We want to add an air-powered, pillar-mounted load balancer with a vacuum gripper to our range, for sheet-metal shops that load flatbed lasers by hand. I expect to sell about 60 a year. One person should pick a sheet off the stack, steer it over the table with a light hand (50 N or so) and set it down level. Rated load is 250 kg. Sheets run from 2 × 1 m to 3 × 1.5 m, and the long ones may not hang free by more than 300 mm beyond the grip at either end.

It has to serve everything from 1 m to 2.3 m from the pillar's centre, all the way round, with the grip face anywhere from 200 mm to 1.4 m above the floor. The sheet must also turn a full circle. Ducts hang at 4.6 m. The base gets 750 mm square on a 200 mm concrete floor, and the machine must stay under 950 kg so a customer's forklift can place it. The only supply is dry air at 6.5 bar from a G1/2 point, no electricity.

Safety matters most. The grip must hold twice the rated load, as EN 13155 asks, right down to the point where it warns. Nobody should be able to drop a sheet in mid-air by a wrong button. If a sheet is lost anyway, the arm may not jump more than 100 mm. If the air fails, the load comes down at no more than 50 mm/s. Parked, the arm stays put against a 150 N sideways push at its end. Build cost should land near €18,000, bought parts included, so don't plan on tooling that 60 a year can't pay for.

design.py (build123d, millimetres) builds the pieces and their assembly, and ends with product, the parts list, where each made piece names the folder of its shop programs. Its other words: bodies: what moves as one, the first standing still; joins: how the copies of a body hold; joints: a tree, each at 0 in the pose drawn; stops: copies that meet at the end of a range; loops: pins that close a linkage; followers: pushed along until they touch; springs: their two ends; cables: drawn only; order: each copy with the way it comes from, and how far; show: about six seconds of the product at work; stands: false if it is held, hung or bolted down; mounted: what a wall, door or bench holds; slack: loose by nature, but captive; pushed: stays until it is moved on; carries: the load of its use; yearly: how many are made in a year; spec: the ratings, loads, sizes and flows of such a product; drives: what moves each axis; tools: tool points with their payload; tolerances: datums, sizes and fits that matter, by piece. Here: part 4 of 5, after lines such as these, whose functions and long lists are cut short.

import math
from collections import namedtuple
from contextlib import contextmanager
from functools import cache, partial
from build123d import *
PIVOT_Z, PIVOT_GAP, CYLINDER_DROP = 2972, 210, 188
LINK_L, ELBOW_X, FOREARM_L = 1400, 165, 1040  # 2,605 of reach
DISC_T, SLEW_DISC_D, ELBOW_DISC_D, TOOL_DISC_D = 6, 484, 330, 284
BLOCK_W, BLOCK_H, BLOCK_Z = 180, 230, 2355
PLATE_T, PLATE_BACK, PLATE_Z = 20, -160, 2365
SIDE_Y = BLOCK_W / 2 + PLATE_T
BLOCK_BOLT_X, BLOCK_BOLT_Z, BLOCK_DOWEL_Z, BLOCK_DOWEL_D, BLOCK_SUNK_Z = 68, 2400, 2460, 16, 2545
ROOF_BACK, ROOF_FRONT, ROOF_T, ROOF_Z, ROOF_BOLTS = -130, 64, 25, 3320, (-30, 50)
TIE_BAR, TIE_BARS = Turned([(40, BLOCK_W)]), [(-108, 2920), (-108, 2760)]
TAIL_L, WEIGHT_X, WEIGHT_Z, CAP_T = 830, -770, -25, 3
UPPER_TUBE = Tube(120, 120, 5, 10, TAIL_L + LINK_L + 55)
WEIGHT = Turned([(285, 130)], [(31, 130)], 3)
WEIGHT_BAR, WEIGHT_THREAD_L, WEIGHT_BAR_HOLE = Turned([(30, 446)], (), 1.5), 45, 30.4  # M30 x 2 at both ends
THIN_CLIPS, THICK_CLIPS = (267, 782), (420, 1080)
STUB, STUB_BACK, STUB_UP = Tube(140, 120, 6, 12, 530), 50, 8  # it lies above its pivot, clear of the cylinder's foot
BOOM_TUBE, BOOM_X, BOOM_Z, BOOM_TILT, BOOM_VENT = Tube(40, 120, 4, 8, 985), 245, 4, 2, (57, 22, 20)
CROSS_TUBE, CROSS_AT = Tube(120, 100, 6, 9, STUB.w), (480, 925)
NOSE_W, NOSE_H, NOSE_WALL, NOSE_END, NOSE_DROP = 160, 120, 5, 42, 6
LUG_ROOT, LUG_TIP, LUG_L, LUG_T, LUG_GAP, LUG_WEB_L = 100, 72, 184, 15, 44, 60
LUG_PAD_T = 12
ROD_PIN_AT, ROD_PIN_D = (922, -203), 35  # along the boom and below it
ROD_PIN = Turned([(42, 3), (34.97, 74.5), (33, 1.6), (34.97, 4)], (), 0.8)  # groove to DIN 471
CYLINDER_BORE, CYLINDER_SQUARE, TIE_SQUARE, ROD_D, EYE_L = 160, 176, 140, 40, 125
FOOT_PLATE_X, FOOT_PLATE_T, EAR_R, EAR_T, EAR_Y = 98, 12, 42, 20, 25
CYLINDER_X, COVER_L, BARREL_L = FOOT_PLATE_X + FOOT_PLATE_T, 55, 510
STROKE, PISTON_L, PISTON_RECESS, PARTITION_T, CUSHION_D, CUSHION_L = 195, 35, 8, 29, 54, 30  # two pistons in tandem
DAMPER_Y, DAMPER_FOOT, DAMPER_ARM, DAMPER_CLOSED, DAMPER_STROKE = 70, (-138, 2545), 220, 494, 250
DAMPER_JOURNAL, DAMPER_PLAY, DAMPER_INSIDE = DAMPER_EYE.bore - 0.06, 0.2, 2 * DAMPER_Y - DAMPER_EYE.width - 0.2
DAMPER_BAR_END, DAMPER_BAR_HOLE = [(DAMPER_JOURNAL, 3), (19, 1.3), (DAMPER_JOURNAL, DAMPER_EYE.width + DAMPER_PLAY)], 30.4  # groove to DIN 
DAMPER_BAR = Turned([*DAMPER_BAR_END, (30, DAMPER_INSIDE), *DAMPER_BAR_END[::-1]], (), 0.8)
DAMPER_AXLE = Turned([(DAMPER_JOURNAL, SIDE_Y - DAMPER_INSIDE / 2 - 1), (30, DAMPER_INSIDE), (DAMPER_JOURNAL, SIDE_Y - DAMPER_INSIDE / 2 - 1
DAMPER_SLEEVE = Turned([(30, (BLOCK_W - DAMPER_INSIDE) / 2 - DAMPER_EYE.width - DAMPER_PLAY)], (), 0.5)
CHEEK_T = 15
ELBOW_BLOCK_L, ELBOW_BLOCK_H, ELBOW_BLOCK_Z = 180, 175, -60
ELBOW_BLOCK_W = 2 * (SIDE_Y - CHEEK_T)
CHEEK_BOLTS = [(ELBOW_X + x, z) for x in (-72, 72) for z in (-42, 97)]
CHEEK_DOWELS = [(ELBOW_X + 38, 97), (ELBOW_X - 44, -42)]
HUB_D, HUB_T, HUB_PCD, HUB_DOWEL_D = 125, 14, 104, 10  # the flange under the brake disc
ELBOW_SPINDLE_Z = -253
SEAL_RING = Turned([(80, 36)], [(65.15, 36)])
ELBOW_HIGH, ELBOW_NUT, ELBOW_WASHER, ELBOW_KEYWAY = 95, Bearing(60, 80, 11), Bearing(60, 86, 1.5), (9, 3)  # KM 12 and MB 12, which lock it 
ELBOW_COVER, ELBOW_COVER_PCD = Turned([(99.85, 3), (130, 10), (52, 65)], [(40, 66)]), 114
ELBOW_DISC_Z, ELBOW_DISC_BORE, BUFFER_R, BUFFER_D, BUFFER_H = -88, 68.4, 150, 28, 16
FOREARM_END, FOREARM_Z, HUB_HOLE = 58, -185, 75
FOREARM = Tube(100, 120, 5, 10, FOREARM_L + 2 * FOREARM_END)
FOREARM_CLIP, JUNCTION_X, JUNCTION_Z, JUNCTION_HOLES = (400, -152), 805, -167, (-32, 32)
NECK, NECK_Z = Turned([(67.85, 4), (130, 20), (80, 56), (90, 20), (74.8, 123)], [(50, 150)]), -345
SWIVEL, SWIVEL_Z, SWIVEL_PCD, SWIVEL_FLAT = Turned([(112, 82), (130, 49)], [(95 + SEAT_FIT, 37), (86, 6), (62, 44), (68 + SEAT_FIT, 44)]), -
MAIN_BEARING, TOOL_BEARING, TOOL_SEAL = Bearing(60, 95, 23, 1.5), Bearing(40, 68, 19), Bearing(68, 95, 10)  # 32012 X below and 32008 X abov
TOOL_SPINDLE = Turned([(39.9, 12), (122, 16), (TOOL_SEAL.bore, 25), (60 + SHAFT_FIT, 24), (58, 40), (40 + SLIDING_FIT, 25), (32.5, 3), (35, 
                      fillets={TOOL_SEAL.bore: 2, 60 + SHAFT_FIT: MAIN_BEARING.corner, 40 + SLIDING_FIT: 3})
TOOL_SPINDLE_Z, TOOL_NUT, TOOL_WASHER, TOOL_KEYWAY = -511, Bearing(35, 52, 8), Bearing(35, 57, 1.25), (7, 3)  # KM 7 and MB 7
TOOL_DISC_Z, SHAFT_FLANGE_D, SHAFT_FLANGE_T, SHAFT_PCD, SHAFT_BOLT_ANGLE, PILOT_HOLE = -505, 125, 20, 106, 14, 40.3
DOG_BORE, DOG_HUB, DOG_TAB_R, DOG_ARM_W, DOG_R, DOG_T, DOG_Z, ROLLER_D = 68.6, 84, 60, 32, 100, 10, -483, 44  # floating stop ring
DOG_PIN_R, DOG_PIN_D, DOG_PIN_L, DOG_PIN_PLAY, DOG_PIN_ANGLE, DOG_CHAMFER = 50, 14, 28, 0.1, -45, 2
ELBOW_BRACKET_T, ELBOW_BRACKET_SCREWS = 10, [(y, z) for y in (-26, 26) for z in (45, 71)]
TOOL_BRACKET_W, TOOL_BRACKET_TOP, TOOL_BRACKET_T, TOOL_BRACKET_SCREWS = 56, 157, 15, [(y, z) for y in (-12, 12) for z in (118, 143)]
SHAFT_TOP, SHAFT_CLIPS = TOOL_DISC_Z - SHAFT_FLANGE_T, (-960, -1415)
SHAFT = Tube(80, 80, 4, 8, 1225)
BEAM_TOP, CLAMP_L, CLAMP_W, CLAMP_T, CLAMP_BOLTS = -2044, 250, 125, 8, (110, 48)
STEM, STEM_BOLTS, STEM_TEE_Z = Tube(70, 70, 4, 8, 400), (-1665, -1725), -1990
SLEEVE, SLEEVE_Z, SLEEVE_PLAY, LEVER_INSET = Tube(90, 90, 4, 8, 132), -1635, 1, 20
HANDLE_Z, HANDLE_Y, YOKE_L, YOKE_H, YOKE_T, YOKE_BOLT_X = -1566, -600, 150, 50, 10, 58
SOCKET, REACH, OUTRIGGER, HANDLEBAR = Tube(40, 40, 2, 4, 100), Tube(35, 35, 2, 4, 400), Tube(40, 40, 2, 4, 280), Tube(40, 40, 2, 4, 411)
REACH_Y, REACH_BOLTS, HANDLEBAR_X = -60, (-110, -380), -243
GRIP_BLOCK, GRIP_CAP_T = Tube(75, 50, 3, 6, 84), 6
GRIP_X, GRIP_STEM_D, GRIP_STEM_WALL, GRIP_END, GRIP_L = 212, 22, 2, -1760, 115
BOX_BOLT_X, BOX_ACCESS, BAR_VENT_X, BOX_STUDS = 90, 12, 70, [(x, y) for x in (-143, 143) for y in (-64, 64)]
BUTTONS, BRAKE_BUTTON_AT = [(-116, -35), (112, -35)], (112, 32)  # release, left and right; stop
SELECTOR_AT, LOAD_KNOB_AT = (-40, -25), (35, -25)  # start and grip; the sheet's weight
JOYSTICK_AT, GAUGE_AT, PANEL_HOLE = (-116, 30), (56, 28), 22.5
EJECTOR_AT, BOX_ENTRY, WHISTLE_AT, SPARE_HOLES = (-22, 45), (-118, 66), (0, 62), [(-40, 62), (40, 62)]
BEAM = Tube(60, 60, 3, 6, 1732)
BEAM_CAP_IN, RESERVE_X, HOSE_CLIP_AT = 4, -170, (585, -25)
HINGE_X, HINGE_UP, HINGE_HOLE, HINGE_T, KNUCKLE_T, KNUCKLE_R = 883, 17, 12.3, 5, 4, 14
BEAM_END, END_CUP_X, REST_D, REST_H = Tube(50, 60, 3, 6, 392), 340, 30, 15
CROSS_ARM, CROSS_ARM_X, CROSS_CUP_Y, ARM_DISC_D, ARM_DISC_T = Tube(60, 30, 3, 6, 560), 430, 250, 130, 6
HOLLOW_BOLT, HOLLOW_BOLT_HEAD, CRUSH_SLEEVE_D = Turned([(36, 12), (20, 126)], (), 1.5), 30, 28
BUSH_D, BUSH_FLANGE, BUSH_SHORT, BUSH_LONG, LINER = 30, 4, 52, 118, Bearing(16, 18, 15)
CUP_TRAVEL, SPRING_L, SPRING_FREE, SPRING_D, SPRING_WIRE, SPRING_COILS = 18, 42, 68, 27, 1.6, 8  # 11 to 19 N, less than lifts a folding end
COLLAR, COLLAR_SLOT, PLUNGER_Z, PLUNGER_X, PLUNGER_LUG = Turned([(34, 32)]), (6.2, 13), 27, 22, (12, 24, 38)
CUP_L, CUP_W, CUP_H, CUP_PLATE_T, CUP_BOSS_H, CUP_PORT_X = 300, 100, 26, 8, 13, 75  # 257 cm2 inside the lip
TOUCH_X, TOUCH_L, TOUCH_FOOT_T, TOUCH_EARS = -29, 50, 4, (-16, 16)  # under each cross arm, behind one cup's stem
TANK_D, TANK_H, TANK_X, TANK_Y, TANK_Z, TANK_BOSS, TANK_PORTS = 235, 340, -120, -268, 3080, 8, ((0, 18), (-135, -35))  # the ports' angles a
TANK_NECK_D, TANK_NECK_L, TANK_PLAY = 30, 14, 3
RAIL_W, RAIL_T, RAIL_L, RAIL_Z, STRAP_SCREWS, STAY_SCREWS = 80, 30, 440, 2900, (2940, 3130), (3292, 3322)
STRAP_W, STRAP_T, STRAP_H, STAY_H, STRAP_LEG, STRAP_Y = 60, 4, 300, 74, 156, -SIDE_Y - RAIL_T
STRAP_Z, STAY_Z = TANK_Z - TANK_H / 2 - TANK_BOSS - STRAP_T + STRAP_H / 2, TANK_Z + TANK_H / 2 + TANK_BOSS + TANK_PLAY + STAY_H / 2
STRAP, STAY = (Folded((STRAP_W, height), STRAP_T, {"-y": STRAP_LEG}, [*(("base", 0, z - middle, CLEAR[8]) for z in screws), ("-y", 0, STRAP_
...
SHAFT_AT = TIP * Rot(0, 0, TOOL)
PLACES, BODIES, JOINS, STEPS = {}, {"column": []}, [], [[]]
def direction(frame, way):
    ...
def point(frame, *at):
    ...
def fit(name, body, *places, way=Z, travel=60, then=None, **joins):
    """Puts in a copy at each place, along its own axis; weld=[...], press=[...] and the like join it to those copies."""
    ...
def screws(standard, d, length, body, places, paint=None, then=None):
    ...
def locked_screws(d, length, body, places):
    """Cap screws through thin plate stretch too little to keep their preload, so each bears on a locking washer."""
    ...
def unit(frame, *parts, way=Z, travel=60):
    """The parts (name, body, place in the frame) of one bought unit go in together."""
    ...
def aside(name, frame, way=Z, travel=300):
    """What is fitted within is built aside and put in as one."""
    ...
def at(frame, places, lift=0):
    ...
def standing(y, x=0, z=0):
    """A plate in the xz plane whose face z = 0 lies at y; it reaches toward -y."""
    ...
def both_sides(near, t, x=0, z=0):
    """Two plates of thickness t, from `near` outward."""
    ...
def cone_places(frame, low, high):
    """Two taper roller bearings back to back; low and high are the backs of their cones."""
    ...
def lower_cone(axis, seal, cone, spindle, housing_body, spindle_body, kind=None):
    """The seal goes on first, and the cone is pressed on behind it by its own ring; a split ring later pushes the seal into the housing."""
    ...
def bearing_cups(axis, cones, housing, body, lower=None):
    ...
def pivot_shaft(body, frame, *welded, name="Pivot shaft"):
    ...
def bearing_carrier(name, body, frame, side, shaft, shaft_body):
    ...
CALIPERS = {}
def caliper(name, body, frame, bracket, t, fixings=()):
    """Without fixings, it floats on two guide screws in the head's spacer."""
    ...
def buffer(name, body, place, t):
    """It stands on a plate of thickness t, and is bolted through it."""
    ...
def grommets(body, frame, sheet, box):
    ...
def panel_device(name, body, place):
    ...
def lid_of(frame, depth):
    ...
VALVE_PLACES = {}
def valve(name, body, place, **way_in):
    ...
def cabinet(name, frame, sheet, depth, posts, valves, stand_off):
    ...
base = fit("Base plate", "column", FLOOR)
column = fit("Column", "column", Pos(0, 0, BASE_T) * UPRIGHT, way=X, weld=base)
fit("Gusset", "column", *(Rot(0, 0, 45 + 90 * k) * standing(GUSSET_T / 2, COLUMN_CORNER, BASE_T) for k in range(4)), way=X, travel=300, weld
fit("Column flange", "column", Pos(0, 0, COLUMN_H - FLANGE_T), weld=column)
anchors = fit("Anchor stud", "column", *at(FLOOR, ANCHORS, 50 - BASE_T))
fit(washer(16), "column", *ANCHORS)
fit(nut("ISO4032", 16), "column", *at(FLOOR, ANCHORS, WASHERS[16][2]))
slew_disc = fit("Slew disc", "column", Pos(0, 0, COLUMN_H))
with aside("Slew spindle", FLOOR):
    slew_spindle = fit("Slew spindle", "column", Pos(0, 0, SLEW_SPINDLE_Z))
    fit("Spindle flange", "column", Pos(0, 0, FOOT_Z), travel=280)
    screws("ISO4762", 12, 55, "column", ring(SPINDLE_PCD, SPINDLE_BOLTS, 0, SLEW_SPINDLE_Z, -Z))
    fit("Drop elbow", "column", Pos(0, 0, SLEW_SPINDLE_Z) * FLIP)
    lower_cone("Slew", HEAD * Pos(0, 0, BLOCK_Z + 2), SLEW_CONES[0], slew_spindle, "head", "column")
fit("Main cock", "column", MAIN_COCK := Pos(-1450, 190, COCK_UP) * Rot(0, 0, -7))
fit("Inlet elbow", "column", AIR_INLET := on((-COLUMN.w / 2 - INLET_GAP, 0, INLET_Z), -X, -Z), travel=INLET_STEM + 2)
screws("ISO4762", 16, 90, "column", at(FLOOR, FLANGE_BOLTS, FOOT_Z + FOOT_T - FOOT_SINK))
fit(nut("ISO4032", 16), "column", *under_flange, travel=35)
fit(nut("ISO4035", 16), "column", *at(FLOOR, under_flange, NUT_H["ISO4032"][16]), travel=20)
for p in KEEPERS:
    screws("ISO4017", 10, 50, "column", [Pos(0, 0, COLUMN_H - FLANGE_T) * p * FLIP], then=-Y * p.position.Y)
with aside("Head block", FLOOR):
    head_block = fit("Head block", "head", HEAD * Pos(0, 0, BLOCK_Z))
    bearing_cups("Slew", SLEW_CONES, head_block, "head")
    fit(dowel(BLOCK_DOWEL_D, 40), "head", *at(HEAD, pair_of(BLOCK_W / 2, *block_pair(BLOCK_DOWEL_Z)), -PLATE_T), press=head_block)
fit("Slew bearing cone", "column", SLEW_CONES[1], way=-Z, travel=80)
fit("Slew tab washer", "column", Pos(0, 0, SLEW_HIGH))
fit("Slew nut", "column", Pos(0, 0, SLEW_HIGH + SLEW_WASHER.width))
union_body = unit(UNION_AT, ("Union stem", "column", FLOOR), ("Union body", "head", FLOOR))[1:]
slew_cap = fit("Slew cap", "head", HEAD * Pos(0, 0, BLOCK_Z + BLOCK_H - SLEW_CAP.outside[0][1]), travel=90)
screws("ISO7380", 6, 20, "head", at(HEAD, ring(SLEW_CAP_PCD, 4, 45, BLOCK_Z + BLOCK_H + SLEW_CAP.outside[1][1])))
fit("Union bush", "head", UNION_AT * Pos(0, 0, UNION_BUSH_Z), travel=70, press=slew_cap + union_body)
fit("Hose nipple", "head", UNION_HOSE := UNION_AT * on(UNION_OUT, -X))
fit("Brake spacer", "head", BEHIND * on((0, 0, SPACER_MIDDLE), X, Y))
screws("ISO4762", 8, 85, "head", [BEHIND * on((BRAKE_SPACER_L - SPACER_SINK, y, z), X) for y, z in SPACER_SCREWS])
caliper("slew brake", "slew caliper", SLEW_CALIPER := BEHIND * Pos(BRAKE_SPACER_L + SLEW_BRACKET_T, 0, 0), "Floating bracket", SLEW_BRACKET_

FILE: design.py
def side_plate(name, side):
    place = HEAD * both_sides(BLOCK_W / 2, PLATE_T, 0, PIVOT_Z)[side > 0]
    fit(name, "head", place, way=Z * -side)
    outside = lambda spots: [HEAD * on((x, side * SIDE_Y, z), Y * side, X) for x, z in spots]
    screws("ISO4017", 16, 40, "head", outside(block_pair(BLOCK_BOLT_Z)), GREEN)
    if side > 0:
        fit("Tie bar", "head", *(HEAD * standing(BLOCK_W / 2, x, z) for x, z in TIE_BARS))
        fit("Head roof", "head", HEAD * Pos(0, 0, ROOF_Z))
    screws("ISO10642", 12, 40, "head", outside(SUNK_HOLES), GREEN)
    screws("ISO4017", 12, 40, "head", outside(ROOF_HOLES), GREEN)


def damper(side):
    case, ram = DAMPERS[side]
    unit(DAMPER_AT * Pos(0, side * DAMPER_Y, 0), ("Damper body", case, FLOOR), ("Damper rod", ram, Pos(0, 0, DAMPER_RUN.length)), way=Y * side)
    fit("Damper sleeve", "head", DAMPER_AT * on((0, side * (BLOCK_W / 2 - length_of(DAMPER_SLEEVE.outside)), 0), Y * side))


side_plate("Cabinet side plate", 1)
with aside("Damper axle", HEAD, -Y):
    fit("Damper axle", "head", DAMPER_AT * standing(length_of(DAMPER_AXLE.outside) / 2))
    damper(1)

# ---- The links and the cylinder go in from the open side
FRONT_X = CYLINDER_X + COVER_L + BARREL_L
with aside("Upper link", HEAD, -Y):
    upper_link = fit("Upper link", "upper link", UPPER * Pos(-TAIL_L, 0, 0))
    fit("Upper link cap", "upper link", UPPER * on((-TAIL_L, 0, 0), -X, Y), UPPER * on((UPPER_TUBE.length - TAIL_L, 0, 0), X, Y), weld=upper_link)
    upper_shafts = [pivot_shaft("upper link", UPPER * Pos(x, 0, 0), *upper_link) for x in (0, LINK_L)]
    fit("Weight bar", "upper link", UPPER * standing(length_of(WEIGHT_BAR.outside) / 2, WEIGHT_X, WEIGHT_Z), travel=300, weld=upper_link)
    damper_bar = fit("Damper bar", "upper link", UPPER * standing(length_of(DAMPER_BAR.outside) / 2, -DAMPER_ARM), travel=160, weld=upper_link)

with aside("Lower link", HEAD, -Y, 350):
    stub = fit("Link stub", "lower link", LOWER * Pos(-STUB_BACK, 0, STUB_UP))
    fit("Stub cap", "lower link", LOWER * on((-STUB_BACK, 0, STUB_UP), -X, Y), LOWER * on((STUB.length - STUB_BACK, 0, STUB_UP), X, Y), weld=stub)
    lower_shafts = [pivot_shaft("lower link", LOWER, *stub)]
    booms = []
    for side in SIDES:
        frame = BOOM * Pos(0, side * (STUB.w + BOOM_TUBE.w) / 2, 0)
        booms += fit("Boom tube", "lower link", frame, way=Y * side, weld=stub + (cross_tubes if booms else []))
        fit("Boom cap", "lower link", frame * on((0, 0, 0), -X, Y), weld=booms[-1:])
        if side < 0:
            cross_tubes = fit("Cross tube", "lower link", *(BOOM * Pos(x, -STUB.w / 2, 0) * Rot(0, 0, 90) for x in CROSS_AT), way=X, weld=booms)
    PIN = BOOM * Pos(ROD_PIN_AT[0], 0, ROD_PIN_AT[1])
    lug_pad = fit("Lug pad", "lower link", BOOM * Pos(CROSS_AT[1], 0, -CROSS_TUBE.h / 2 - LUG_PAD_T), way=-Z, weld=cross_tubes[1:] + booms)
    lugs = fit("Cylinder lug", "lower link", *at(PIN, both_sides(LUG_GAP / 2, LUG_T)), way=-Y, weld=lug_pad)
    fit("Lug web", "lower link", BOOM * on((CROSS_AT[1] + 15, 0, -(CROSS_TUBE.h + LUG_WEB_L) / 2 - LUG_PAD_T), X, Y), weld=lugs)
    boom_plate = fit("Boom plate", "lower link", BOOM * on((BOOM_TUBE.length, 0, -NOSE_DROP / 2), X, Y), weld=booms + lug_pad)
    nose = fit("Link nose", "lower link", BOOM * Pos(NOSE_ROOT, 0, -NOSE_DROP) * Rot(0, NOSE_ANGLE, 0), way=X, weld=boom_plate)
    lower_shafts.append(pivot_shaft("lower link", LOWER * Pos(LINK_L, 0, 0), *nose))
    # The cylinder is screwed to its foot and pinned to the link on the bench
    with aside("Lift cylinder", STRUT_AT, -Z, 200):
        along = lambda z: Pos(0, 0, z)
        unit(BARREL, ("Rear cover", "cylinder", along(CYLINDER_X)), ("Barrel", "cylinder", along(CYLINDER_X + COVER_L)), ("Front cover", "cylinder", along(FRONT_X)),
             *(("Cover seal", "cylinder", along(z)) for z in (CYLINDER_X + COVER_L + 3.5, FRONT_X - 6.5)),
             *(("Tie rod", "cylinder", Pos(x, y, FRONT_X + COVER_L)) for x, y in TIE_RODS),
             ("Rod bush", "cylinder", along(FRONT_X + COVER_L - 2)), ("Rod wiper", "cylinder", along(FRONT_X + COVER_L + GLAND_L) * FLIP),
             ("Partition seal", "cylinder", along(PARTITION_X + PARTITION_T - 10)), ("Piston rod", "rod", along(PISTON_X - CUSHION_L)),
             *((name, "rod", along(PISTON_X + k * PISTON_PITCH) * place) for k in (0, 1) for name, place in (("Piston", FLOOR), ("Piston seal", along(13) * FLIP), ("Wear band", along(16)))))
        JOINS.extend([["Rod bush-1", "Front cover-1", "press"], ["Partition seal-1", "Barrel-1", "press"]])
        JOINS.extend([f"Piston-{k}", other, "press"] for k in (1, 2) for other in ("Piston rod-1", f"Piston seal-{k}"))  # the seals are stretched into their grooves
        fit("Rod nut", "rod", BARREL * along(STRUT.length - EYE_L - ROD_NUT_H), travel=80)
        unit(BARREL * along(STRUT.length), ("Rod eye", "rod", FLOOR), ("Rod eye ball", "lower link", FLOOR))
        fit("Silencer", "cylinder", BARREL * on((CYLINDER_SQUARE / 2, 0, FRONT_X + COVER_L / 2), X))
        fit("Descent valve", "cylinder", LIFT_PORT := BARREL * on((CYLINDER_SQUARE / 2, 0, CYLINDER_X + COVER_L / 2), X, Y))
        with aside("Cylinder foot", STRUT_AT, -Z):
            cylinder_foot = fit("Cylinder foot", "cylinder", BARREL * Pos(0, 0, FOOT_PLATE_X))
            foot_shaft = pivot_shaft("cylinder", STRUT_AT, *fit("Cylinder ear", "cylinder", *at(STRUT_AT, both_sides(EAR_Y, EAR_T)), way=-X, weld=cylinder_foot), name="Foot shaft")
        locked_screws(16, 40, "cylinder", [BARREL * on((x, y, FOOT_PLATE_X), -Z) for x, y in TIE_RODS])
    PIN_AT = PIN * on((0, -LUG_GAP / 2 - LUG_T - ROD_PIN.outside[0][1], 0), Y)
    fit("Circlip", "lower link", PIN_AT * Pos(0, 0, length_of(ROD_PIN.outside[:2]) + 0.05), travel=10, snap=fit("Rod pin", "lower link", PIN_AT, way=-Z, travel=90))
damper(-1)
fit("Damper circlip", "upper link", *at(UPPER, pair_of(DAMPER_INSIDE / 2 + DAMPER_BAR_END[-1][1] + 0.05, (-DAMPER_ARM, 0))), travel=10, snap=damper_bar)
side_plate("Tank side plate", -1)
for side in SIDES:
    bearing_carrier("Upper carrier", "head", HEAD * Pos(0, 0, PIVOT_Z + PIVOT_GAP), side, upper_shafts[0], "upper link")
    bearing_carrier("Lower carrier", "head", HEAD * Pos(0, 0, PIVOT_Z), side, lower_shafts[0], "lower link")
    bearing_carrier("Cylinder carrier", "head", HEAD * Pos(0, 0, PIVOT_Z - CYLINDER_DROP), side, foot_shaft, "cylinder")

# ---- The elbow closes the parallelogram
ELBOW_LOW = ELBOW_DISC_Z + DISC_T + length_of(SEAL_RING.outside)
ELBOW_CONES = cone_places(ELBOW_AXIS, ELBOW_LOW, ELBOW_HIGH)
with aside("Elbow block", KNUCKLE, X):
    elbow_block = fit("Elbow block", "elbow", ELBOW_AXIS * Pos(0, 0, ELBOW_BLOCK_Z))
    bearing_cups("Elbow", ELBOW_CONES, elbow_block, "elbow")
    fit(dowel(10, 30), "elbow", *at(KNUCKLE, pair_of(SIDE_Y, *CHEEK_DOWELS), -30), press=elbow_block)
elbow_steps = [STEPS[-1].pop(-2), STEPS[-1].pop()]
for side in (1, -1):
    fit("Elbow cheek", "elbow", KNUCKLE * both_sides(ELBOW_BLOCK_W / 2, CHEEK_T)[side > 0], way=Z * -side)
    bearing_carrier("Upper carrier", "elbow", KNUCKLE * Pos(0, 0, PIVOT_GAP), side, upper_shafts[1], "upper link")
    bearing_carrier("Lower carrier", "elbow", KNUCKLE, side, lower_shafts[1], "lower link")
    if side > 0:
        STEPS[-1] += [elbow_steps[0], {**elbow_steps[1], "from": direction(KNUCKLE, -Y)}]
    screws("ISO4017", 12, 35, "elbow", [KNUCKLE * on((x, side * SIDE_Y, z), Y * side, X) for x, z in CHEEK_BOLTS], GREEN)

# ---- Forearm
with aside("Forearm", FORE, -Z):
    forearm = fit("Forearm", "forearm", FORE * Pos(-FOREARM_END, 0, FOREARM_Z))
    elbow_spindle = fit("Elbow spindle", "forearm", FORE * Pos(0, 0, ELBOW_SPINDLE_Z), travel=140, weld=forearm)
    fit("Tool neck", "forearm", TIP * Pos(0, 0, NECK_Z), way=-Z, travel=140, weld=forearm)
    fit("Forearm cap", "forearm", FORE * on((-FOREARM_END, 0, FOREARM_Z), -X, Y), TIP * on((FOREARM_END, 0, FOREARM_Z), X, Y), weld=forearm)
    fit(dowel(HUB_DOWEL_D, HUB_T + DISC_T), "forearm", *at(FORE, HUB_DOWELS, ELBOW_DISC_Z - HUB_T), press=elbow_spindle)
    with aside("Elbow disc", FORE):
        elbow_disc = fit("Elbow disc", "forearm", FORE * Pos(0, 0, ELBOW_DISC_Z))
        elbow_buffers = [buffer("Elbow buffer", "forearm", place * FLIP, DISC_T) for place in at(FORE, ELBOW_BUFFERS, ELBOW_DISC_Z)]
    locked_screws(10, HUB_T + DISC_T, "forearm", at(FORE, HUB_SCREWS, ELBOW_DISC_Z + DISC_T))
    fit("Seal ring", "forearm", FORE * Pos(0, 0, ELBOW_DISC_Z + DISC_T), travel=260)
    lower_cone("Elbow", ELBOW_AXIS * Pos(0, 0, ELBOW_BLOCK_Z + 1.5), ELBOW_CONES[0], elbow_spindle, "elbow", "forearm")
fit("Elbow bearing cone", "forearm", ELBOW_CONES[1], way=-Z, travel=90)
fit("Elbow tab washer", "forearm", FORE * Pos(0, 0, ELBOW_HIGH))
fit("Elbow nut", "forearm", FORE * Pos(0, 0, ELBOW_HIGH + ELBOW_WASHER.width))
COVER_Z = ELBOW_BLOCK_Z + ELBOW_BLOCK_H - ELBOW_COVER.outside[0][1]
fit("Elbow cover", "elbow", ELBOW_AXIS * Pos(0, 0, COVER_Z))
screws("ISO7380", 6, 20, "elbow", at(ELBOW_AXIS, ring(ELBOW_COVER_PCD, 4, 0, COVER_Z + length_of(ELBOW_COVER.outside[:2]))))
caliper("elbow brake", "elbow", ELBOW_AXIS * Pos(ELBOW_BLOCK_L / 2 + ELBOW_BRACKET_T, 0, ELBOW_DISC_Z + DISC_T), "Painted brake bracket", ELBOW_BRACKET_T, ELBOW_BRACKET_SCREWS)

# ---- Tool swivel
TOOL_LOW = TOOL_SPINDLE_Z + length_of(TOOL_SPINDLE.outside[:3])
TOOL_HIGH = SWIVEL_Z + length_of(SWIVEL.inside[:-1]) + TOOL_BEARING.width
TOOL_CONES = cone_places(TIP, TOOL_LOW, TOOL_HIGH)
with aside("Tool swivel", TIP, -Z):
    tool_spindle = fit("Tool spindle", "tool", SHAFT_AT * Pos(0, 0, TOOL_SPINDLE_Z))
    dog_pin = fit(dowel(DOG_PIN_D, DOG_PIN_L), "tool", SHAFT_AT * DOG_PIN * Pos(0, 0, DOG_Z + DOG_T - 1 - DOG_PIN_L), press=tool_spindle)
    with aside("Dog ring", TIP, travel=140):
        fit("Dog ring", "dog ring", TIP * Pos(0, 0, DOG_Z))
        tool_buffer = buffer("Tool buffer", "dog ring", TIP * Pos(DOG_R, 0, DOG_Z + DOG_T), DOG_T)
    lower_cone("Tool", TIP * Pos(0, 0, SWIVEL_Z + 1.5), TOOL_CONES[0], tool_spindle, "forearm", "tool", "Tool main")
    with aside("Swivel housing", TIP, travel=140):
        bearing_cups("Tool", TOOL_CONES, fit("Swivel housing", "forearm", TIP * Pos(0, 0, SWIVEL_Z)), "forearm", "Tool main")
    fit("Tool bearing cone", "tool", TOOL_CONES[1], way=-Z)
    fit("Tool tab washer", "tool", SHAFT_AT * Pos(0, 0, TOOL_HIGH))
    fit("Tool nut", "tool", SHAFT_AT * Pos(0, 0, TOOL_HIGH + TOOL_WASHER.width))
# The screws above and below the swivel are grade 10.9: 25 kN of preload against 15 kN from a knock.
screws("ISO4017", 8, 35, "forearm", at(TIP, ring(SWIVEL_PCD, 6, 0, NECK_Z + length_of(NECK.outside[:2]))), then=X * 100)
tool_disc = fit("Tool disc", "tool", SHAFT_AT * Pos(0, 0, TOOL_DISC_Z), way=-Z)
with aside("Shaft", SHAFT_AT, -Z, 40):
    fit("Shaft flange", "tool", SHAFT_AT * Pos(0, 0, SHAFT_TOP), weld=fit("Shaft", "tool", SHAFT_AT * Pos(0, 0, SHAFT_Z) * UPRIGHT))
screws("ISO4762", 8, 40, "tool", [p * FLIP for p in at(SHAFT_AT, shaft_screws(SHAFT_TOP))])
caliper("tool brake", "forearm", TIP * Rot(0, 0, -90) * Pos(SWIVEL_FLAT + TOOL_BRACKET_T, 0, TOOL_DISC_Z + DISC_T), "Brake bracket", TOOL_BRACKET_T, TOOL_BRACKET_SCREWS)

# ---- Handle
LEVERS = [*(SHAFT_AT * on((SLEEVE_PLAY, SHAFT.w / 2, SLEEVE_Z + z), Y, (s * 0.3, 0, -1)) for s, z in ((1, LEVER_INSET), (-1, SLEEVE.length - LEVER_INSET))),
          SHAFT_AT * on((SHAFT.h / 2, SLEEVE_PLAY, SLEEVE_Z + LEVER_INSET), X, (0, -1, -0.3))]
with aside("Handle sleeve", SHAFT_AT, -Z, 270):
    sleeve = fit("Handle sleeve", "tool", SHAFT_AT * Pos(SLEEVE_PLAY, SLEEVE_PLAY, SLEEVE_Z) * UPRIGHT)
    fit("Weld nut", "tool", *at(FLOOR, LEVERS, SLEEVE_PLAY + (SLEEVE.w - SHAFT.w) / 2), weld=sleeve)
fit("Clamp lever", "tool", *LEVERS, travel=20)
HANDLE = SHAFT_AT * Pos(0, 0, HANDLE_Z)
OUTWARD, INWARD = Rot(0, 0, -90), Rot(0, 0, 90)
with aside("Handle socket", HANDLE, -Y):
    fit("Handle socket", "tool", HANDLE * Pos(0, SOCKET_Y, 0) * OUTWARD, way=X, weld=fit("Yoke plate", "tool", HANDLE * standing(YOKE_Y)))
fit("Yoke strap", "tool", HANDLE * standing(YOKE_Y + SLEEVE.w + YOKE_T), way=-Z, travel=4, then=X * 200)
screws("ISO4017", 10, 130, "tool", [HANDLE * standing(SOCKET_Y, s * YOKE_BOLT_X) for s in SIDES])
fit(nut("ISO7040", 10), "tool", *(HANDLE * on((s * YOKE_BOLT_X, YOKE_Y + SLEEVE.w + YOKE_T, 0), Y) for s in SIDES), travel=30)
with aside("Handle reach", HANDLE, -Y, 110):
    reach = fit("Handle reach", "tool", HANDLE * Pos(0, REACH_Y, 0) * OUTWARD)
    fit("Reach bush", "tool", *(HANDLE * Pos(0, y, -length_of(REACH_BUSH.outside) / 2) for y in REACH_BOLTS), weld=reach)
with aside("Handlebar", HANDLE, -Y, 200):
    handlebar = fit("Handlebar", "tool", HANDLE * Pos(HANDLEBAR_X, HANDLE_Y, 0))
    fit("Outrigger", "tool", HANDLE * Pos(0, OUTRIGGER_Y, 0) * INWARD, way=X, weld=handlebar)
    GRIP_BLOCK_AT = SHAFT_AT * Pos(HANDLEBAR_X + HANDLEBAR.length + GRIP_BLOCK.w / 2, HANDLE_Y, GRIP_BLOCK_Z) * INWARD * UPRIGHT
    grip_block = fit("Grip block", "tool", GRIP_BLOCK_AT, way=-Y, weld=handlebar)
    block_caps = fit("Grip block cap", "tool", GRIP_BLOCK_AT * on((0, 0, 0), -X, Y), GRIP_BLOCK_AT * on((GRIP_BLOCK.length, 0, 0), X, Y), weld=grip_block)
    GRIPS = [SHAFT_AT * Pos(s * GRIP_X, HANDLE_Y, GRIP_END) for s in SIDES]
    grip_stems = fit("Long grip stem", "tool", GRIPS[0], way=-Z, weld=handlebar) + fit("Short grip stem", "tool", GRIPS[1], way=-Z, weld=block_caps[:1])
for place, stem in zip(GRIPS, grip_stems):
    fit("Grip", "tool", place, way=-Z, travel=GRIP_L, press=[stem])
fit("Handlebar plug", "tool", HANDLE * on((HANDLEBAR_X, HANDLE_Y, 0), -X, Y), press=handlebar)
fit("Handlebar blank", "tool", HANDLE * standing(HANDLE_Y - HANDLEBAR.w / 2, BAR_VENT_X), travel=10, snap=handlebar)
screws("ISO7380", 8, 50, "tool", [HANDLE * Pos(0, y, SOCKET.h / 2) for y in REACH_BOLTS])
fit(nut("ISO7040", 8), "tool", *(HANDLE * Pos(0, y, -SOCKET.h / 2) * FLIP for y in REACH_BOLTS))
BOX_TOP = -HANDLEBAR.h / 2 - NUT_H["ISO4035"][6]
BOX_BOLTS = [HANDLE * Pos(s * BOX_BOLT_X, HANDLE_Y, 0) for s in SIDES]
fit(screw("ISO4762", 6, 16), "tool", *at(FLOOR, BOX_BOLTS, HANDLEBAR.wall - HANDLEBAR.h / 2))
fit(nut("ISO4035", 6), "tool", *at(FLOOR, BOX_BOLTS, BOX_TOP), way=-Z)
PANEL = HANDLE * on((0, HANDLE_Y - HANDLEBAR.w / 2, BOX_TOP - CONTROL_BOX.size[1] / 2), Y, -X)
with aside("Control box", HANDLE, -Z, 40):
    control_box = fit("Control box", "tool", PANEL)
    fit("Clinch stud", "tool", *(PANEL * Pos(*p, 0) for p in BOX_STUDS), way=-Z, press=control_box)  # clinched
    grommets("tool", PANEL, CONTROL_BOX, control_box)
    panel_device("Ejector", "tool", EJECTOR := PANEL * sheet_place(CONTROL_BOX, "-y", -EJECTOR_AT[0], EJECTOR_AT[1]) * Rot(0, 0, 180))
    panel_device("Whistle", "tool", WHISTLE := PANEL * sheet_place(CONTROL_BOX, "-x", *WHISTLE_AT))
    fit("Panel blank", "tool", *(PANEL * sheet_place(CONTROL_BOX, "-x", *p) for p in SPARE_HOLES), travel=10, snap=control_box)
    for name, spot in CONTROL_VALVES.items():
        outside, back = PANEL * sheet_place(CONTROL_BOX, *spot) * Rot(0, 0, 90), -LEG_WAYS[spot[0]].Y * X * 120
        valve(name, "tool", outside * Pos(0, 0, -SHEET_T) * FLIP, travel=2, then=back)
        screws("ISO7380", 5, 16, "tool", [outside * Pos(ear, 0, 0) for ear in valve_ears(name)])
        fit(nut("ISO7040", 5), "tool", *(outside * Pos(ear, 0, -SHEET_T - VALVE_FOOT_T) * FLIP for ear in valve_ears(name)), travel=30, then=back)
    DEVICES = {"Push button": BUTTONS, "Brake button": [BRAKE_BUTTON_AT], "Selector switch": [SELECTOR_AT], "Loaded regulator": [LOAD_KNOB_AT], "Lift lever": [JOYSTICK_AT], "Gauge": [GAUGE_AT]}
    for name, spots in DEVICES.items():
        for x, y in spots:
            panel_device(name, "tool", PANEL * sheet_place(CONTROL_BOX, "base", -x, y))
fit(nut("ISO4032", 6), "tool", *(p * FLIP for p in at(FLOOR, BOX_BOLTS, BOX_TOP - SHEET_T)), travel=12, then=-Y * 120)
fit(spacer(4, round(CONTROL_D + DOOR_GAP - SHEET_T), 0), "tool", *(PANEL * Pos(*p, SHEET_T) for p in BOX_STUDS), travel=120)
fit("Control box lid", "tool", lid_of(PANEL, CONTROL_D), way=-Z, travel=20)
screws("ISO7380", 4, 10, "tool", [PANEL * Pos(*p, CONTROL_D + DOOR_GAP + SHEET_T) for p in BOX_STUDS])

# ---- Vacuum beam
CUPS = {}


def plunger_lug(body, frame, arm):
    fit("Plunger lug", body, frame * on((-PLUNGER_X - PLUNGER_LUG[0], 0, 0), X, Y), way=Y, weld=arm)


def sprung_cup(body, frame, arm, size, turned):
    """The frame lies on top of the arm, with the plunger toward -x."""
    name, length = f"cup {len(CUPS) + 1}", BUSH_LONG if size == "Long" else BUSH_SHORT
    bush = fit(f"{size} guide bush", body, frame * Pos(0, 0, -length), travel=length + 5, press=arm)[0]
    groove = guide_bush(length, BEAM_END if size == "Long" else CROSS_ARM).outside[0][1]
    fit("Bush circlip", body, frame * Pos(0, 0, groove - length + 0.05), way=-Z, travel=groove + 5, snap=[bush])
    fit("Stem liner", body, frame * Pos(0, 0, BUSH_FLANGE - LINER.width - 1), frame * Pos(0, 0, LINER.width + 1 - length) * FLIP, travel=20, press=[bush])
    cup = frame * Pos(0, 0, -length - SPRING_L) * Rot(0, 0, 90 * turned)
    port = cup * Pos(CUP_PORT_X, 0, -CUP_BOSS_H) * Rot(0, 0, 90 * turned)
    with aside(name, frame, -Z, length + 30):
        plate, seal = unit(cup, ("Cup plate", name, FLOOR), ("Cup seal", name, FLOOR))
        JOINS.append([seal, plate, "glue"])  # vulcanised on
        if size == "Long":
            unit(port, ("Cup valve", name, FLOOR), ("Cup valve handle", name, on((0, -8.5 * turned, 27), Y * -turned, X)))
        else:
            fit("Push-in elbow", name, port)
        stem = fit(f"{size} cup stem", name, cup * Pos(0, 0, -length_of(cup_stem(length).outside[:2])))[0]
        spring = fit("Cup spring", name, cup, travel=length + 70)[0]
    collar = fit("Stem collar", name, frame * Pos(0, 0, BUSH_FLANGE), travel=20)[0]
    screws("ISO4026", 12, 16, name, [frame * Pos(0, 0, BUSH_FLANGE + length_of(COLLAR.outside))])
    fit("Index plunger", body, frame * on((-PLUNGER_X - PLUNGER_LUG[0], 0, PLUNGER_Z), -X), travel=25)
    CUPS[name] = dict(on=body, cup=cup, port=port, bush=bush, stem=stem, spring=spring, collar=collar, seal=seal, plate=plate)


with aside("Stem", SHAFT_AT, -Z, 130):
    stem_tube = fit("Stem", "tool", SHAFT_AT * Pos(0, 0, STEM_Z) * UPRIGHT)
    fit("Stem plate", "tool", SHAFT_AT * Pos(0, 0, BEAM_TOP), way=-Z, weld=stem_tube)
    fit("Stem bush", "tool", *(SHAFT_AT * on((-length_of(STEM_BUSH.outside) / 2, 0, z), X) for z in STEM_BOLTS), travel=80, weld=stem_tube)
screws("ISO4017", 10, 100, "tool", [SHAFT_AT * on((SHAFT.h / 2, 0, z), X) for z in STEM_BOLTS])
fit(nut("ISO7040", 10), "tool", *(SHAFT_AT * on((-SHAFT.h / 2, 0, z), -X) for z in STEM_BOLTS))
HALVES = {"right": SHAFT_AT * Pos(0, 0, BEAM_TOP), "left": SHAFT_AT * Pos(0, 0, BEAM_TOP) * Rot(0, 0, 180)}
with aside("Beam", SHAFT_AT, -Z, 60):
    beam = fit("Beam", "tool", HALVES["right"] * Pos(-BEAM.length / 2, 0, -BEAM.h / 2))
    for half in HALVES.values():
        fit("Hinge cheek", "tool", *at(half, both_sides(BEAM.w / 2, HINGE_T, HINGE_X, HINGE_UP)), way=Y, travel=110, weld=beam)
        fit("Beam sleeve", "tool", half * Pos(CROSS_ARM_X, 0, -BEAM.h), travel=70, weld=beam)
        fit("Beam cap", "tool", half * on((BEAM.length / 2 - BEAM_CAP_IN - CAP_T, 0, -BEAM.h / 2), X, Y), weld=beam)
fit("Clamp plate", "tool", HALVES["right"] * Pos(0, 0, -BEAM.h - CLAMP_T), way=-Z)
for x, y in CLAMP_HOLES:
    screws("ISO4017", 8, 90, "tool", [SHAFT_AT * Pos(x, y, STEM_Z)], then=Y * 3 * y)
# 10 N m on these nuts gives the clamp ten times the load, and leaves its plates elastic.
fit(nut("ISO7040", 8), "tool", *(SHAFT_AT * Pos(*p, BEAM_TOP - BEAM.h - CLAMP_T) * FLIP for p in CLAMP_HOLES))
fit("Stem tee", "tool", STEM_TEE := SHAFT_AT * on((0, STEM.w / 2, STEM_TEE_Z), Y, X))
fit("Push-in elbow", "tool", RESERVE := HALVES["right"] * Pos(RESERVE_X, 0, 0) * Rot(0, 0, 25))

TEES, ENDS, HOSE_CLIPS, TOUCHES = {}, {}, {}, {}
for hand, half in HALVES.items():
    front = -1 if hand == "right" else 1
    ARM = half * Pos(CROSS_ARM_X, 0, -BEAM.h - ARM_DISC_T)
    seats = {s: ARM * Rot(0, 0, 90 * s) * Pos(CROSS_CUP_Y, 0, 0) for s in SIDES}
    with aside(f"Cross arm, {hand}", ARM, -Z, 100):
        arm = fit("Cross arm", "tool", ARM * INWARD * Pos(-CROSS_ARM.length / 2, 0, -CROSS_ARM.h / 2))
        fit("Cross arm sleeve", "tool", ARM * Pos(0, 0, -CROSS_ARM.h), weld=arm)
        fit("Cross arm disc", "tool", ARM, weld=arm)
        for seat in seats.values():
            plunger_lug("tool", seat, arm)
        place = seats[1] * on((TOUCH_X, 0, -CROSS_ARM.h), -Z, X)
        plunger = unit(place, ("Touch valve", "tool", FLOOR), ("Touch plunger", f"{hand} touch", FLOOR))[1]
        screws("ISO7380", 4, 10, "tool", [place * Pos(0, y, TOUCH_FOOT_T) for y in TOUCH_EARS])
        for s, seat in seats.items():
            sprung_cup("tool", seat, arm, "Short", s)
            fit("Cross arm plug", "tool", seat * on((CROSS_ARM.length / 2 - CROSS_CUP_Y, 0, -CROSS_ARM.h / 2), X, Y), press=arm)
    TOUCHES[f"{hand} touch"] = dict(place=place, plunger=plunger, cup=list(CUPS)[-1])
    BOLT = ARM * Pos(0, 0, -CROSS_ARM.h - HOLLOW_BOLT.outside[0][1])
    fit("Hollow bolt", "tool", BOLT, way=-Z, travel=130)
    fit(washer(20), "tool", half * Pos(CROSS_ARM_X, 0, 0))
    fit(nut("ISO7040", 20), "tool", half * Pos(CROSS_ARM_X, 0, WASHERS[20][2]))
    TEES[hand] = (BOLT * Pos(0, 0, length_of(HOLLOW_BOLT.outside)), BOLT * INWARD * FLIP)
    fit("Push-in tee", "tool", *TEES[hand])
    rest = fit("End rest", "tool", half * Pos(REST_X, 0, 0), glue=beam)
    HOSE_CLIPS[hand] = half * on((HOSE_CLIP_AT[0], -front * BEAM.w / 2, HOSE_CLIP_AT[1]), Y * -front, X)
    fit("Hose clip", "tool", HOSE_CLIPS[hand], glue=beam)
    body, END = f"{hand} end", half * Pos(HINGE_X, 0, HINGE_UP) * Rot(0, -FOLD, 0)
    with aside(f"Beam end, {hand}", half, Z, 100):
        arm = fit("Beam end", body, END * Pos(-END_BACK, 0, -HINGE_UP - BEAM_END.h / 2))
        knuckles = fit("Hinge knuckle", body, *at(END, both_sides(BEAM_END.w / 2, KNUCKLE_T)), way=Y, weld=arm)
        fit("Hinge barrel", body, END * standing(length_of(HINGE_BARREL.outside) / 2), travel=70, weld=knuckles)
        plunger_lug(body, seat := END * Pos(END_CUP_X, 0, -HINGE_UP), arm)
        sprung_cup(body, seat, arm, "Long", front)
        fit("End plug", body, END * on((BEAM_END.length - END_BACK, 0, -HINGE_UP - BEAM_END.h / 2), X, Y), press=arm)
    screws("ISO4762", 12, 90, "tool", [END * on((0, front * (BEAM.w / 2 + HINGE_T), 0), Y * front)])
    fit(nut("ISO7040", 12), "tool", END * on((0, -front * (BEAM.w / 2 + HINGE_T), 0), Y * -front))
    ENDS[body] = dict(hinge=END, tube=arm[0], rest=rest[0], cup=list(CUPS.values())[-1])

# ---- Counterweights
WEIGHTS = at(UPPER, pair_of(UPPER_TUBE.w / 2, (WEIGHT_X, WEIGHT_Z)))
fit("Counterweight", "upper link", *WEIGHTS, travel=170)
fit("Weight nut", "upper link", *at(FLOOR, WEIGHTS, length_of(WEIGHT.outside)))

# ---- Booster, tank and cabinets
PILOT = HEAD * standing(-SIDE_Y, PILOT_X, PILOT_Z)
fit("Pilot regulator", "head", PILOT)
screws("ISO4762", 5, 60, "head", [PILOT * Pos(0, v, 45) for v in PILOT_SCREWS])
SHELF_AT, BOOSTER_AT = HEAD * standing(-SIDE_Y, BOOSTER_X, SHELF_Z), HEAD * Pos(BOOSTER_X, BOOSTER_Y, BOOSTER_Z)
fit("Booster shelf", "head", SHELF_AT)
locked_screws(8, 20, "head", [HEAD * standing(-SIDE_Y - SHELF_T, x, z) for x, z in SHELF_HOLES])
unit(BOOSTER_AT, ("Booster", "head", FLOOR), ("Booster governor", "head", BOOSTER_FACE), way=-Y, travel=200)
screws("ISO4762", 5, 30, "head", at(BOOSTER_AT * BOOSTER_FACE, GOVERNOR_SCREWS, GOVERNOR_T))
fit("Booster gauge", "head", *at(BOOSTER_AT * BOOSTER_FACE, GOVERNOR_GAUGES))
locked_screws(8, 20, "head", [BOOSTER_AT * Pos(*p, -SHELF_T) * FLIP for p in BOOSTER_SCREWS])
fit("Hose elbow", "head", BOOSTER_HOSE := BOOSTER_AT * Pos(*BOOSTER_OUT, BOOSTER_W))
PIPE = BOOSTER_AT * Pos(*BOOSTER_IN, BOOSTER_W) * Rot(0, 0, FILTER_ANGLE)
fit("Filter pipe", "head", PIPE)
fit("Filter", "head", PIPE * Pos(FILTER_OUT + FILTER_W / 2, 0, FILTER_UP), way=X)
fit("Hose elbow", "head", FILTER_HOSE := PIPE * on((FILTER_OUT + FILTER_W, 0, FILTER_UP), X, (0, -1, -1)))
fit("Tank rail", "head", HEAD * on((TANK_X, -SIDE_Y, RAIL_Z), -Y, Z))
fit("Tank strap", "head", HEAD * standing(STRAP_Y, TANK_X, STRAP_Z))
screws("ISO7380", 8, 50, "head", [HEAD * standing(STRAP_Y - STRAP_T, TANK_X, z) for z in STRAP_SCREWS])
TANK_AT = HEAD * Pos(TANK_X, TANK_Y, TANK_Z)
fit("Tank", "head", TANK_AT, travel=TANK_NECK_L + 2, then=-Y * 200)
fit("Tank nut", "head", TANK_AT * Pos(0, 0, -TANK_END - STRAP_T) * FLIP, travel=20)
fit("Tank stay", "head", HEAD * standing(STRAP_Y, TANK_X, STAY_Z), way=Y, travel=90)
screws("ISO7380", 8, 50, "head", [HEAD * standing(STRAP_Y - STRAP_T, TANK_X, z) for z in STAY_SCREWS])
for name, mouth in zip(("Drain cock", "Safety valve"), TANK_MOUTHS):
    fit(name, "head", TANK_AT * mouth, travel=20)
TANK_IN, TANK_OUT = at(TANK_AT, TANK_MOUTHS[2:])
fit("Hose nipple", "head", TANK_IN)
fit("Hose elbow", "head", TANK_OUT)
CABINET_AT = HEAD * on((CABINET_X, SIDE_Y + SPACER_L, CABINET_Z), Y, -X)
BRAKE_BOX_AT = HEAD * on((BRAKE_BOX_X, SIDE_Y + 2 * SPACER_L, BRAKE_BOX_Z), Y, -X)
cabinet("Cabinet", CABINET_AT, CABINET, CABINET_D, CABINET_POSTS, CABINET_VALVES, SPACER_L)
cabinet("Brake box", BRAKE_BOX_AT, BRAKE_BOX, BRAKE_BOX_D, BRAKE_BOX_POSTS, BRAKE_BOX_VALVES, 2 * SPACER_L)
fit("Door key", "key", KEY_AT := HEAD * Pos(CABINET_X + CABINET.size[0] / 2 + 12, SIDE_Y + SPACER_L + CABINET_ENTRIES["cylinder"][2], 2580))

# ---- Conduit clips
CLIPS = [*((16, "upper link", UPPER * on((x, -UPPER_TUBE.w / 2, 10 + CLIP_ARM[16]), -Y, X)) for x in THIN_CLIPS),
         *((26, "upper link", UPPER * on((x, UPPER_TUBE.w / 2, CLIP_ARM[26]), Y, -X)) for x in THICK_CLIPS),
         (26, "forearm", FORE * on((FOREARM_CLIP[0], -FOREARM.w / 2, FOREARM_CLIP[1] - CLIP_ARM[26]), -Y, -X)),
         *((26, "tool", SHAFT_AT * on((SHAFT_CLIP_X + CLIP_ARM[26], -SHAFT.w / 2, z), -Y, -Z)) for z in SHAFT_CLIPS)]
for k, (size, body, place) in enumerate(CLIPS):
    fit("Conduit coupling" if k == 1 else f"Conduit clip {size}", body, place)
    screws("ISO7380", 4, 8, body, [place * Pos(0, 0, 2)])
JUNCTION = FORE * standing(-FOREARM.w / 2, JUNCTION_X, JUNCTION_Z)
fit("Junction box", "forearm", JUNCTION)
screws("ISO4762", 5, 50, "forearm", [JUNCTION * Pos(x, -20, JUNCTION_D) for x in JUNCTION_HOLES])


# ======== Hoses and tubes
def via(body, frame, *at, way=None):
    return [body, point(frame, *at), direction(frame, way) if way else None]


def hose(d, finish, *points):
    """Where no direction is given, the hose runs midway between the way from the point before and the way to the point after."""
    through = []
    for k, (body, spot, way) in enumerate(points):
        before, after = Vector(points[max(k - 1, 0)][1]), Vector(points[min(k + 1, len(points) - 1)][1])
        ahead = sum(((b - a).normalized() for a, b in ((before, Vector(spot)), (Vector(spot), after)) if (b - a).length), Vector())
        through.append([body, spot, way or [round(v, 4) for v in ahead.normalized()]])
    return {"d": d, "finish": finish, "through": through}


def path(body, frame, *spots):
    return [via(body, frame, *p) for p in spots]


def elbow_end(body, place, out=1):
    return via(body, place, FERRULE_OUT, 0, FERRULE_UP, way=X * out)


def nipple_end(body, place, out=1):
    return via(body, place, 0, 0, NIPPLE_L, way=Z * out)


def clip(k, way=1):
    size, body, place = CLIPS[k]
    return via(body, place, 0, -CLIP_ARM[size], size / 2 + 2.5, way=X * way)


def entry(box, name, out=1, shift=(0, 0, 0)):
    """shift: its place in the grommet, where several tubes share one."""
    frame, sheet, holes = (CABINET_AT, CABINET, CABINET_ENTRIES) if box == "cabinet" else (BRAKE_BOX_AT, BRAKE_BOX, BRAKE_BOX_ENTRIES)
    return via("head", frame * Pos(shift) * sheet_place(sheet, *holes[name][:3]), 0, 0, 0, way=Z * out)


PILOT_LINES = {name: p.position.rotate(Axis.X, 90) for name, p in zip(("run", "grip", "alarm", "ready"), ring(6, 4, 45))}


def between_boxes(line, first="cabinet", second="brake box"):
    return entry(first, "brake pilot", 1, PILOT_LINES[line]), entry(second, "brake pilot", -1, PILOT_LINES[line])


def booster_tap(name):
    return via("head", BOOSTER_AT * BOOSTER_PORTS[name], 0, 0, 0, way=Z)


def port(name, label, out=1):
    body, place = VALVE_PLACES[name]
    return via(body, place * valve_port(name, label), 0, 0, 0, way=Z * out)


def socket(body, place, depth, k, out):
    return via(body, place * sockets(depth)[k], 0, 0, 0, way=Z * out)


def device(spot, k, out=1):
    return socket("tool", PANEL * sheet_place(CONTROL_BOX, "base", -spot[0], spot[1]), DEVICE_L, k, out)


def door_device(spot, k, out=1):
    return socket("head", BRAKE_BOX_AT * Pos(*spot, BRAKE_BOX_D + DOOR_GAP + SHEET_T), DEVICE_L, k, out)


def ejector(k, out=1):
    return socket("tool", EJECTOR, EJECTOR_L, k, out)


CORES = {"air": Pos(), **dict(zip(("up", "down", "two-hand", "load", "release", "run", "grip", "alarm", "ready"), ring(13, 9, 0)))}  # the tubes in the main conduit


def conduit_mouth(core="air", out=1):
    return via("head", CABINET_AT * on((-110, *CABINET_ENTRIES["conduit"][1:3]), X, Y) * CORES[core], 0, 0, 0, way=Z * out)


def box_mouth(core="air", out=1):
    return via("tool", PANEL * on((-BOX_ENTRY[0], 66, BOX_ENTRY[1]), -Y, X) * CORES[core], 0, 0, 0, way=Z * out)


def brake_port(name):
    return via(CALIPERS[name][0], CALIPERS[name][1], *BRAKE_PORT, way=-Z)


def push_end(body, place, side=1, out=1, height=PUSH_UP):
    return via(body, place, side * PUSH_OUT, 0, height, way=X * side * out)


def touch_port(hand, k, out=1):
    return via("tool", TOUCHES[f"{hand} touch"]["place"] * TOUCH_PORTS[k], 0, 0, 0, way=Z * out)


def touch_line(k, *ends):
    """From the control box beside the vacuum hose to the stem, and on behind stem and beam through the given points."""
    gap = X * (8 + TOUCH_PAIR.length * k)
    return [via("tool", PANEL * sheet_place(CONTROL_BOX, *TOUCH_ENTRY[:3]), *(TOUCH_PAIR * (k - 0.5)), way=Z),
            *path("tool", SHAFT_AT, *(Vector(p) - gap for p in [(-124, -518, -1766), *VACUUM_WAY[1:-1]]), *ends)]


def backward(points):
    return [[body, spot, way and [-v for v in way]] for body, spot, way in reversed(points)]


TOUCH_PAIR = X * 4.6
VACUUM_WAY = [(-122, -545, -1775), (-100, -440, -1700), (-48, -270, -1545), (-42, -185, -1590), (-48, -125, -1760), (-52, 0, -1835), (-28, 58, -1885)]
AIR, VACUUM = "#2f8fe0 plastic", "#86b4d6 plastic"  # PA12 tube for pressure, polyurethane for vacuum
on_head, in_cabinet, in_brake_box, in_box = (partial(path, *place) for place in (("head", HEAD), ("head", CABINET_AT), ("head", BRAKE_BOX_AT), ("tool", PANEL)))
supply, empty, trim, booster, blocking, selector, release, lowering, load_valve, memory, down_valve = (partial(port, name) for name in CABINET_VALVES)
manifold, brake_valve, supply_switch, mains_valve, dump = (partial(port, name) for name in BRAKE_BOX_VALVES)
box_manifold, vacuum_switch, loss_switch, grip, start_valve = (partial(port, name) for name in CONTROL_VALVES)
HOSES = [
    # Supply, across the floor and up the column
    hose(22, RUBBER, via("column", MAIN_COCK, 0, 0, 0, way=X), *path("column", FLOOR, (-1250, 165, 12), (-900, 125, 11), (-617, 100, 11), (-450, 60, 36), (-250, 20, 150), (-160, 5, 320), (-140, 0, 560), (-140, 0, 1400)), elbow_end("column", AIR_INLET, -1)),
    # Union, filter, booster, tank, cabinet
    hose(18, RUBBER, nipple_end("head", UNION_HOSE), *on_head((-230, -10, 2660), (-345, -130, 2660), (-375, -270, 2619), (-329, -332, 2606)), elbow_end("head", FILTER_HOSE, -1)),
    hose(18, RUBBER, elbow_end("head", BOOSTER_HOSE), *on_head((147, -212, 2774), (244, -215, 2860), (268, -222, 2960), (215, -245, 3065)), nipple_end("head", TANK_IN, -1)),
    hose(18, RUBBER, elbow_end("head", TANK_OUT), *on_head((-232, -355, 2850), (-250, -295, 2735), (-290, -100, 2708), (-305, 81, 2694), (-208, 150, 2697)),
         entry("cabinet", "tank", -1), nipple_end("head", VALVE_PLACES["Supply block"][1] * SUPPLY_INLET, -1)),
    # Balance circuit in the cabinet, and the line to the cylinder
    hose(10, AIR, supply("booster"), *in_cabinet((17, -40, 27)), booster("supply", -1)),
    hose(6, AIR, supply("trim"), *in_cabinet((64, 29, 34)), trim("supply", -1)),
    hose(6, AIR, supply("empty"), empty("in", -1)),
    hose(4, AIR, empty("out"), *in_cabinet((143, 134, 109)), trim("empty", -1)),
    hose(4, AIR, trim("out"), booster("pilot", -1)),
    hose(10, AIR, booster("out"), *in_cabinet((-87, 192, 74)), blocking("in", -1)),
    hose(10, AIR, blocking("out"), *in_cabinet((-122, -139, 69)), entry("cabinet", "cylinder"),
         *on_head((150, 234, 2887), (175, 325, 2870), (157, 296, 2794)), via("cylinder", LIFT_PORT, 0, 0, DESCENT_L, way=-Z)),
    # Lever and load signal
    hose(4, AIR, conduit_mouth("up"), *in_cabinet((-87, 167, 44)), load_valve("pilot", -1)),
    hose(4, AIR, load_valve("pilot through"), *in_cabinet((-22, 229, 37)), trim("up", -1)),
    hose(4, AIR, conduit_mouth("down"), *in_cabinet((-89, 175, 50)), down_valve("lever", -1)),
    hose(4, AIR, conduit_mouth("two-hand"), *in_cabinet((-90, 173, 58)), down_valve("buttons", -1)),
    hose(4, AIR, down_valve("out"), *in_cabinet((-22, -146, 72)), selector("pilot", -1)),
    hose(4, AIR, selector("pilot through"), *in_cabinet((51, -147, 52), (18, 226, 75)), trim("down", -1)),
    hose(4, AIR, conduit_mouth("load"), *in_cabinet((-109, 14, 53)), load_valve("in", -1)),
    hose(4, AIR, load_valve("out"), *in_cabinet((38, 1, 26), (73, 62, 30)), memory("in", -1)),
    hose(4, AIR, memory("out"), *in_cabinet((135, 43, 61)), selector("in", -1)),
    hose(4, AIR, selector("out"), *in_cabinet((61, 56, 46)), trim("load", -1)),
    # Release
    hose(4, AIR, down_valve("buttons through"), *in_cabinet((-7, -122, 57)), release("in", -1)),
    hose(4, AIR, blocking("sense"), lowering("in", -1)),
    hose(4, AIR, lowering("through"), *in_cabinet((-67, -228, 16)), release("sense", -1)),
    hose(4, AIR, release("out"), *in_cabinet((11, -112, 56), (74, 64, 46)), memory("clear", -1)),
    hose(4, AIR, memory("clear through"), *in_cabinet((-15, 200, 62), (-54, 156, 63)), conduit_mouth("release", -1)),
    # Control air: booster's outlet, pilot regulator, brake box, cabinet, main conduit
    hose(6, AIR, booster_tap("regulator"), *on_head((-172, -140, 2544), (-190, -135, 2505)), via("head", PILOT, -20, 0, 24, way=X)),
    hose(8, AIR, via("head", PILOT, -20, -22, 24, way=-X), *on_head((-215, -122, 2468), (-275, -35, 2503), (-305, 90, 2525), (-295, 172, 2526)),
         entry("brake box", "regulator", -1), *in_brake_box((12, -9, 50)), manifold("in", -1)),
    hose(4, AIR, manifold("gauge"), *in_brake_box((20, 107, 50)), door_device(DOOR_GAUGE_AT, INLET, -1)),
    hose(8, AIR, manifold("handle"), entry("brake box", "control air"), entry("cabinet", "control air", -1), *in_cabinet((-32, -115, 55)), conduit_mouth("air", -1)),
    # Supply watch and dump
    hose(6, AIR, booster_tap("tank"), *on_head((-175, -135, 2584), (-255, -50, 2570), (-305, 110, 2562), (-290, 205, 2562)), entry("brake box", "booster", -1, Y * -2), *in_brake_box((91, -73, 30)), dump("in", -1)),
    hose(4, AIR, booster_tap("mains"), *on_head((-175, -135, 2608), (-255, -50, 2582), (-305, 110, 2570), (-290, 205, 2569)), entry("brake box", "booster", -1, Y * 3.2), mains_valve("pilot", -1)),
    hose(4, AIR, mains_valve("pilot through"), dump("mains", -1)),
    hose(4, AIR, dump("through"), mains_valve("in", -1)),
    hose(4, AIR, mains_valve("out"), supply_switch("sense", -1)),
    hose(4, AIR, manifold("switch"), *in_brake_box((-1, 7, 24)), supply_switch("in", -1)),
    hose(4, AIR, supply_switch("ready"), *in_brake_box((64, 86, 47)), door_device(DOOR_COCK_AT, INLET, -1)),
    hose(4, AIR, door_device(DOOR_COCK_AT, OUTLET), *between_boxes("ready", "brake box", "cabinet"), lowering("pilot", -1)),
    hose(4, AIR, lowering("pilot through"), *in_cabinet((-92, -69, 52), (-92, 161, 45)), conduit_mouth("ready", -1)),
    hose(4, AIR, supply_switch("alarm"), *in_brake_box((-33, 93, 24)), *between_boxes("alarm", "brake box", "cabinet"), *in_cabinet((-61, -191, 80), (-88, 147, 38)), conduit_mouth("alarm", -1)),
    hose(4, AIR, conduit_mouth("grip"), *in_cabinet((-90, -73, 87)), *between_boxes("grip"), *in_brake_box((11, -12, 37)), dump("grip", -1)),
    # Blocking valve and brakes
    hose(4, AIR, conduit_mouth("run"), *in_cabinet((-95, 77, 41)), blocking("pilot", -1)),
    hose(4, AIR, blocking("pilot through"), *between_boxes("run"), *in_brake_box((-59, 74, 61)), brake_valve("pilot", -1)),
    hose(6, AIR, manifold("brakes"), brake_valve("in", -1)),
    hose(6, AIR, brake_valve("slew"), *in_brake_box((-21, -110, 34)), entry("brake box", "slew brake"), *on_head((-290, 140, 2465), (-235, 60, 2440)), brake_port("slew brake")),
    hose(6, AIR, brake_valve("elbow"), *in_brake_box((32, 39, 38)), via("head", BRAKE_BOX_AT, 95, 70, 40, way=X)),
    hose(16, RUBBER, via("head", BRAKE_BOX_AT, 95, 70, 40, way=X), entry("brake box", "conduit"),
         *on_head((-335, 120, 2660), (-300, 20, 2740), (-170, -15, 2815), (-85, -66, 2885), (-66, -78.5, 2970), (-35, -78.5, 3060), (50, -76, 3110)),
         via("upper link", UPPER, 130, -72, -14), clip(0), clip(1), *path("upper link", UPPER, (1000, -70, 2), (1190, -70, 16), (1300, -74, 0)),
         *path("elbow", KNUCKLE, (0, -78, 160), (120, -78, 150), (225, -66, 148)), via("elbow", KNUCKLE, 288, -56, 92, way=Vector(0.3, 0.1, -1).normalized())),
    hose(6, AIR, via("elbow", KNUCKLE, 288, -56, 92, way=Vector(0.3, 0.1, -1).normalized()), brake_port("elbow brake")),
    hose(6, AIR, via("forearm", JUNCTION, 45, 20, 22, way=X), *path("forearm", TIP, (-100, -85, -185), (-52, -96, -290)), brake_port("tool brake")),
    # Main conduit: control air and nine pilot lines; the tool brake is teed off the run line in the junction box.
    # It leaves the cabinet in a bow, which straightens as the arm rises
    hose(26, RUBBER, conduit_mouth(out=-1), entry("cabinet", "conduit"), *on_head((190, 215, 3177), (267, 200, 3186)), via("upper link", UPPER, 370, 90, 0), clip(2, -1), clip(3, -1),
         *path("elbow", KNUCKLE, (-150, 135, 170), (-118, 186, 94), (-169, 191, -6), (-325, 170, -89), (-403, 170, -186), (-455, 170, -325), (-450, 170, -455), (-377, 170, -575), (-248, 170, -666), (-105, 170, -696)),
         *path("forearm", KNUCKLE, (12, 170, -661), (92, 175, -560), (120, 182, -430)), via("forearm", FORE, 205, -72, -240), clip(4, -1), via("forearm", JUNCTION, *JUNCTION_IN, way=X)),
    hose(26, RUBBER, via("forearm", JUNCTION, *JUNCTION_OUT, way=-Y), via("forearm", SHAFT_AT, 25, -215, -385),
         *path("tool", SHAFT_AT, (-102, -200, -476), (-217, -196, -548), (-274, -164, -651), (-185, -95, -785), (-46, -62, -861)), clip(5), clip(6),
         *path("tool", SHAFT_AT, (-16, -115, -1513), (-95, -330, -1480), (-118, -482, -1482)), via("tool", PANEL * sheet_place(CONTROL_BOX, *CONTROL_BOX.holes[-1][:3]), 0, 0, 0, way=-Z), box_mouth()),
    # Control box: stop, start, lift lever and the two release buttons
    hose(4, AIR, box_mouth("ready"), *in_box((105, 41, 36)), device(BRAKE_BUTTON_AT, INLET, -1)),
    hose(4, AIR, device(BRAKE_BUTTON_AT, OUTLET), *in_box((-111, 39, 57)), start_valve("in", -1)),
    hose(4, AIR, start_valve("through"), *in_box((17, -14, 67)), device(SELECTOR_AT, INLET, -1)),
    hose(4, AIR, device(SELECTOR_AT, SECOND_OUTLET), *in_box((29, -19, 65)), start_valve("set", -1)),
    hose(4, AIR, start_valve("out"), *in_box((1, -21, 62)), box_manifold("in", -1)),
    hose(4, AIR, box_manifold("run"), *in_box((116, -23, 85), (110, 2, 80)), box_mouth("run", -1)),
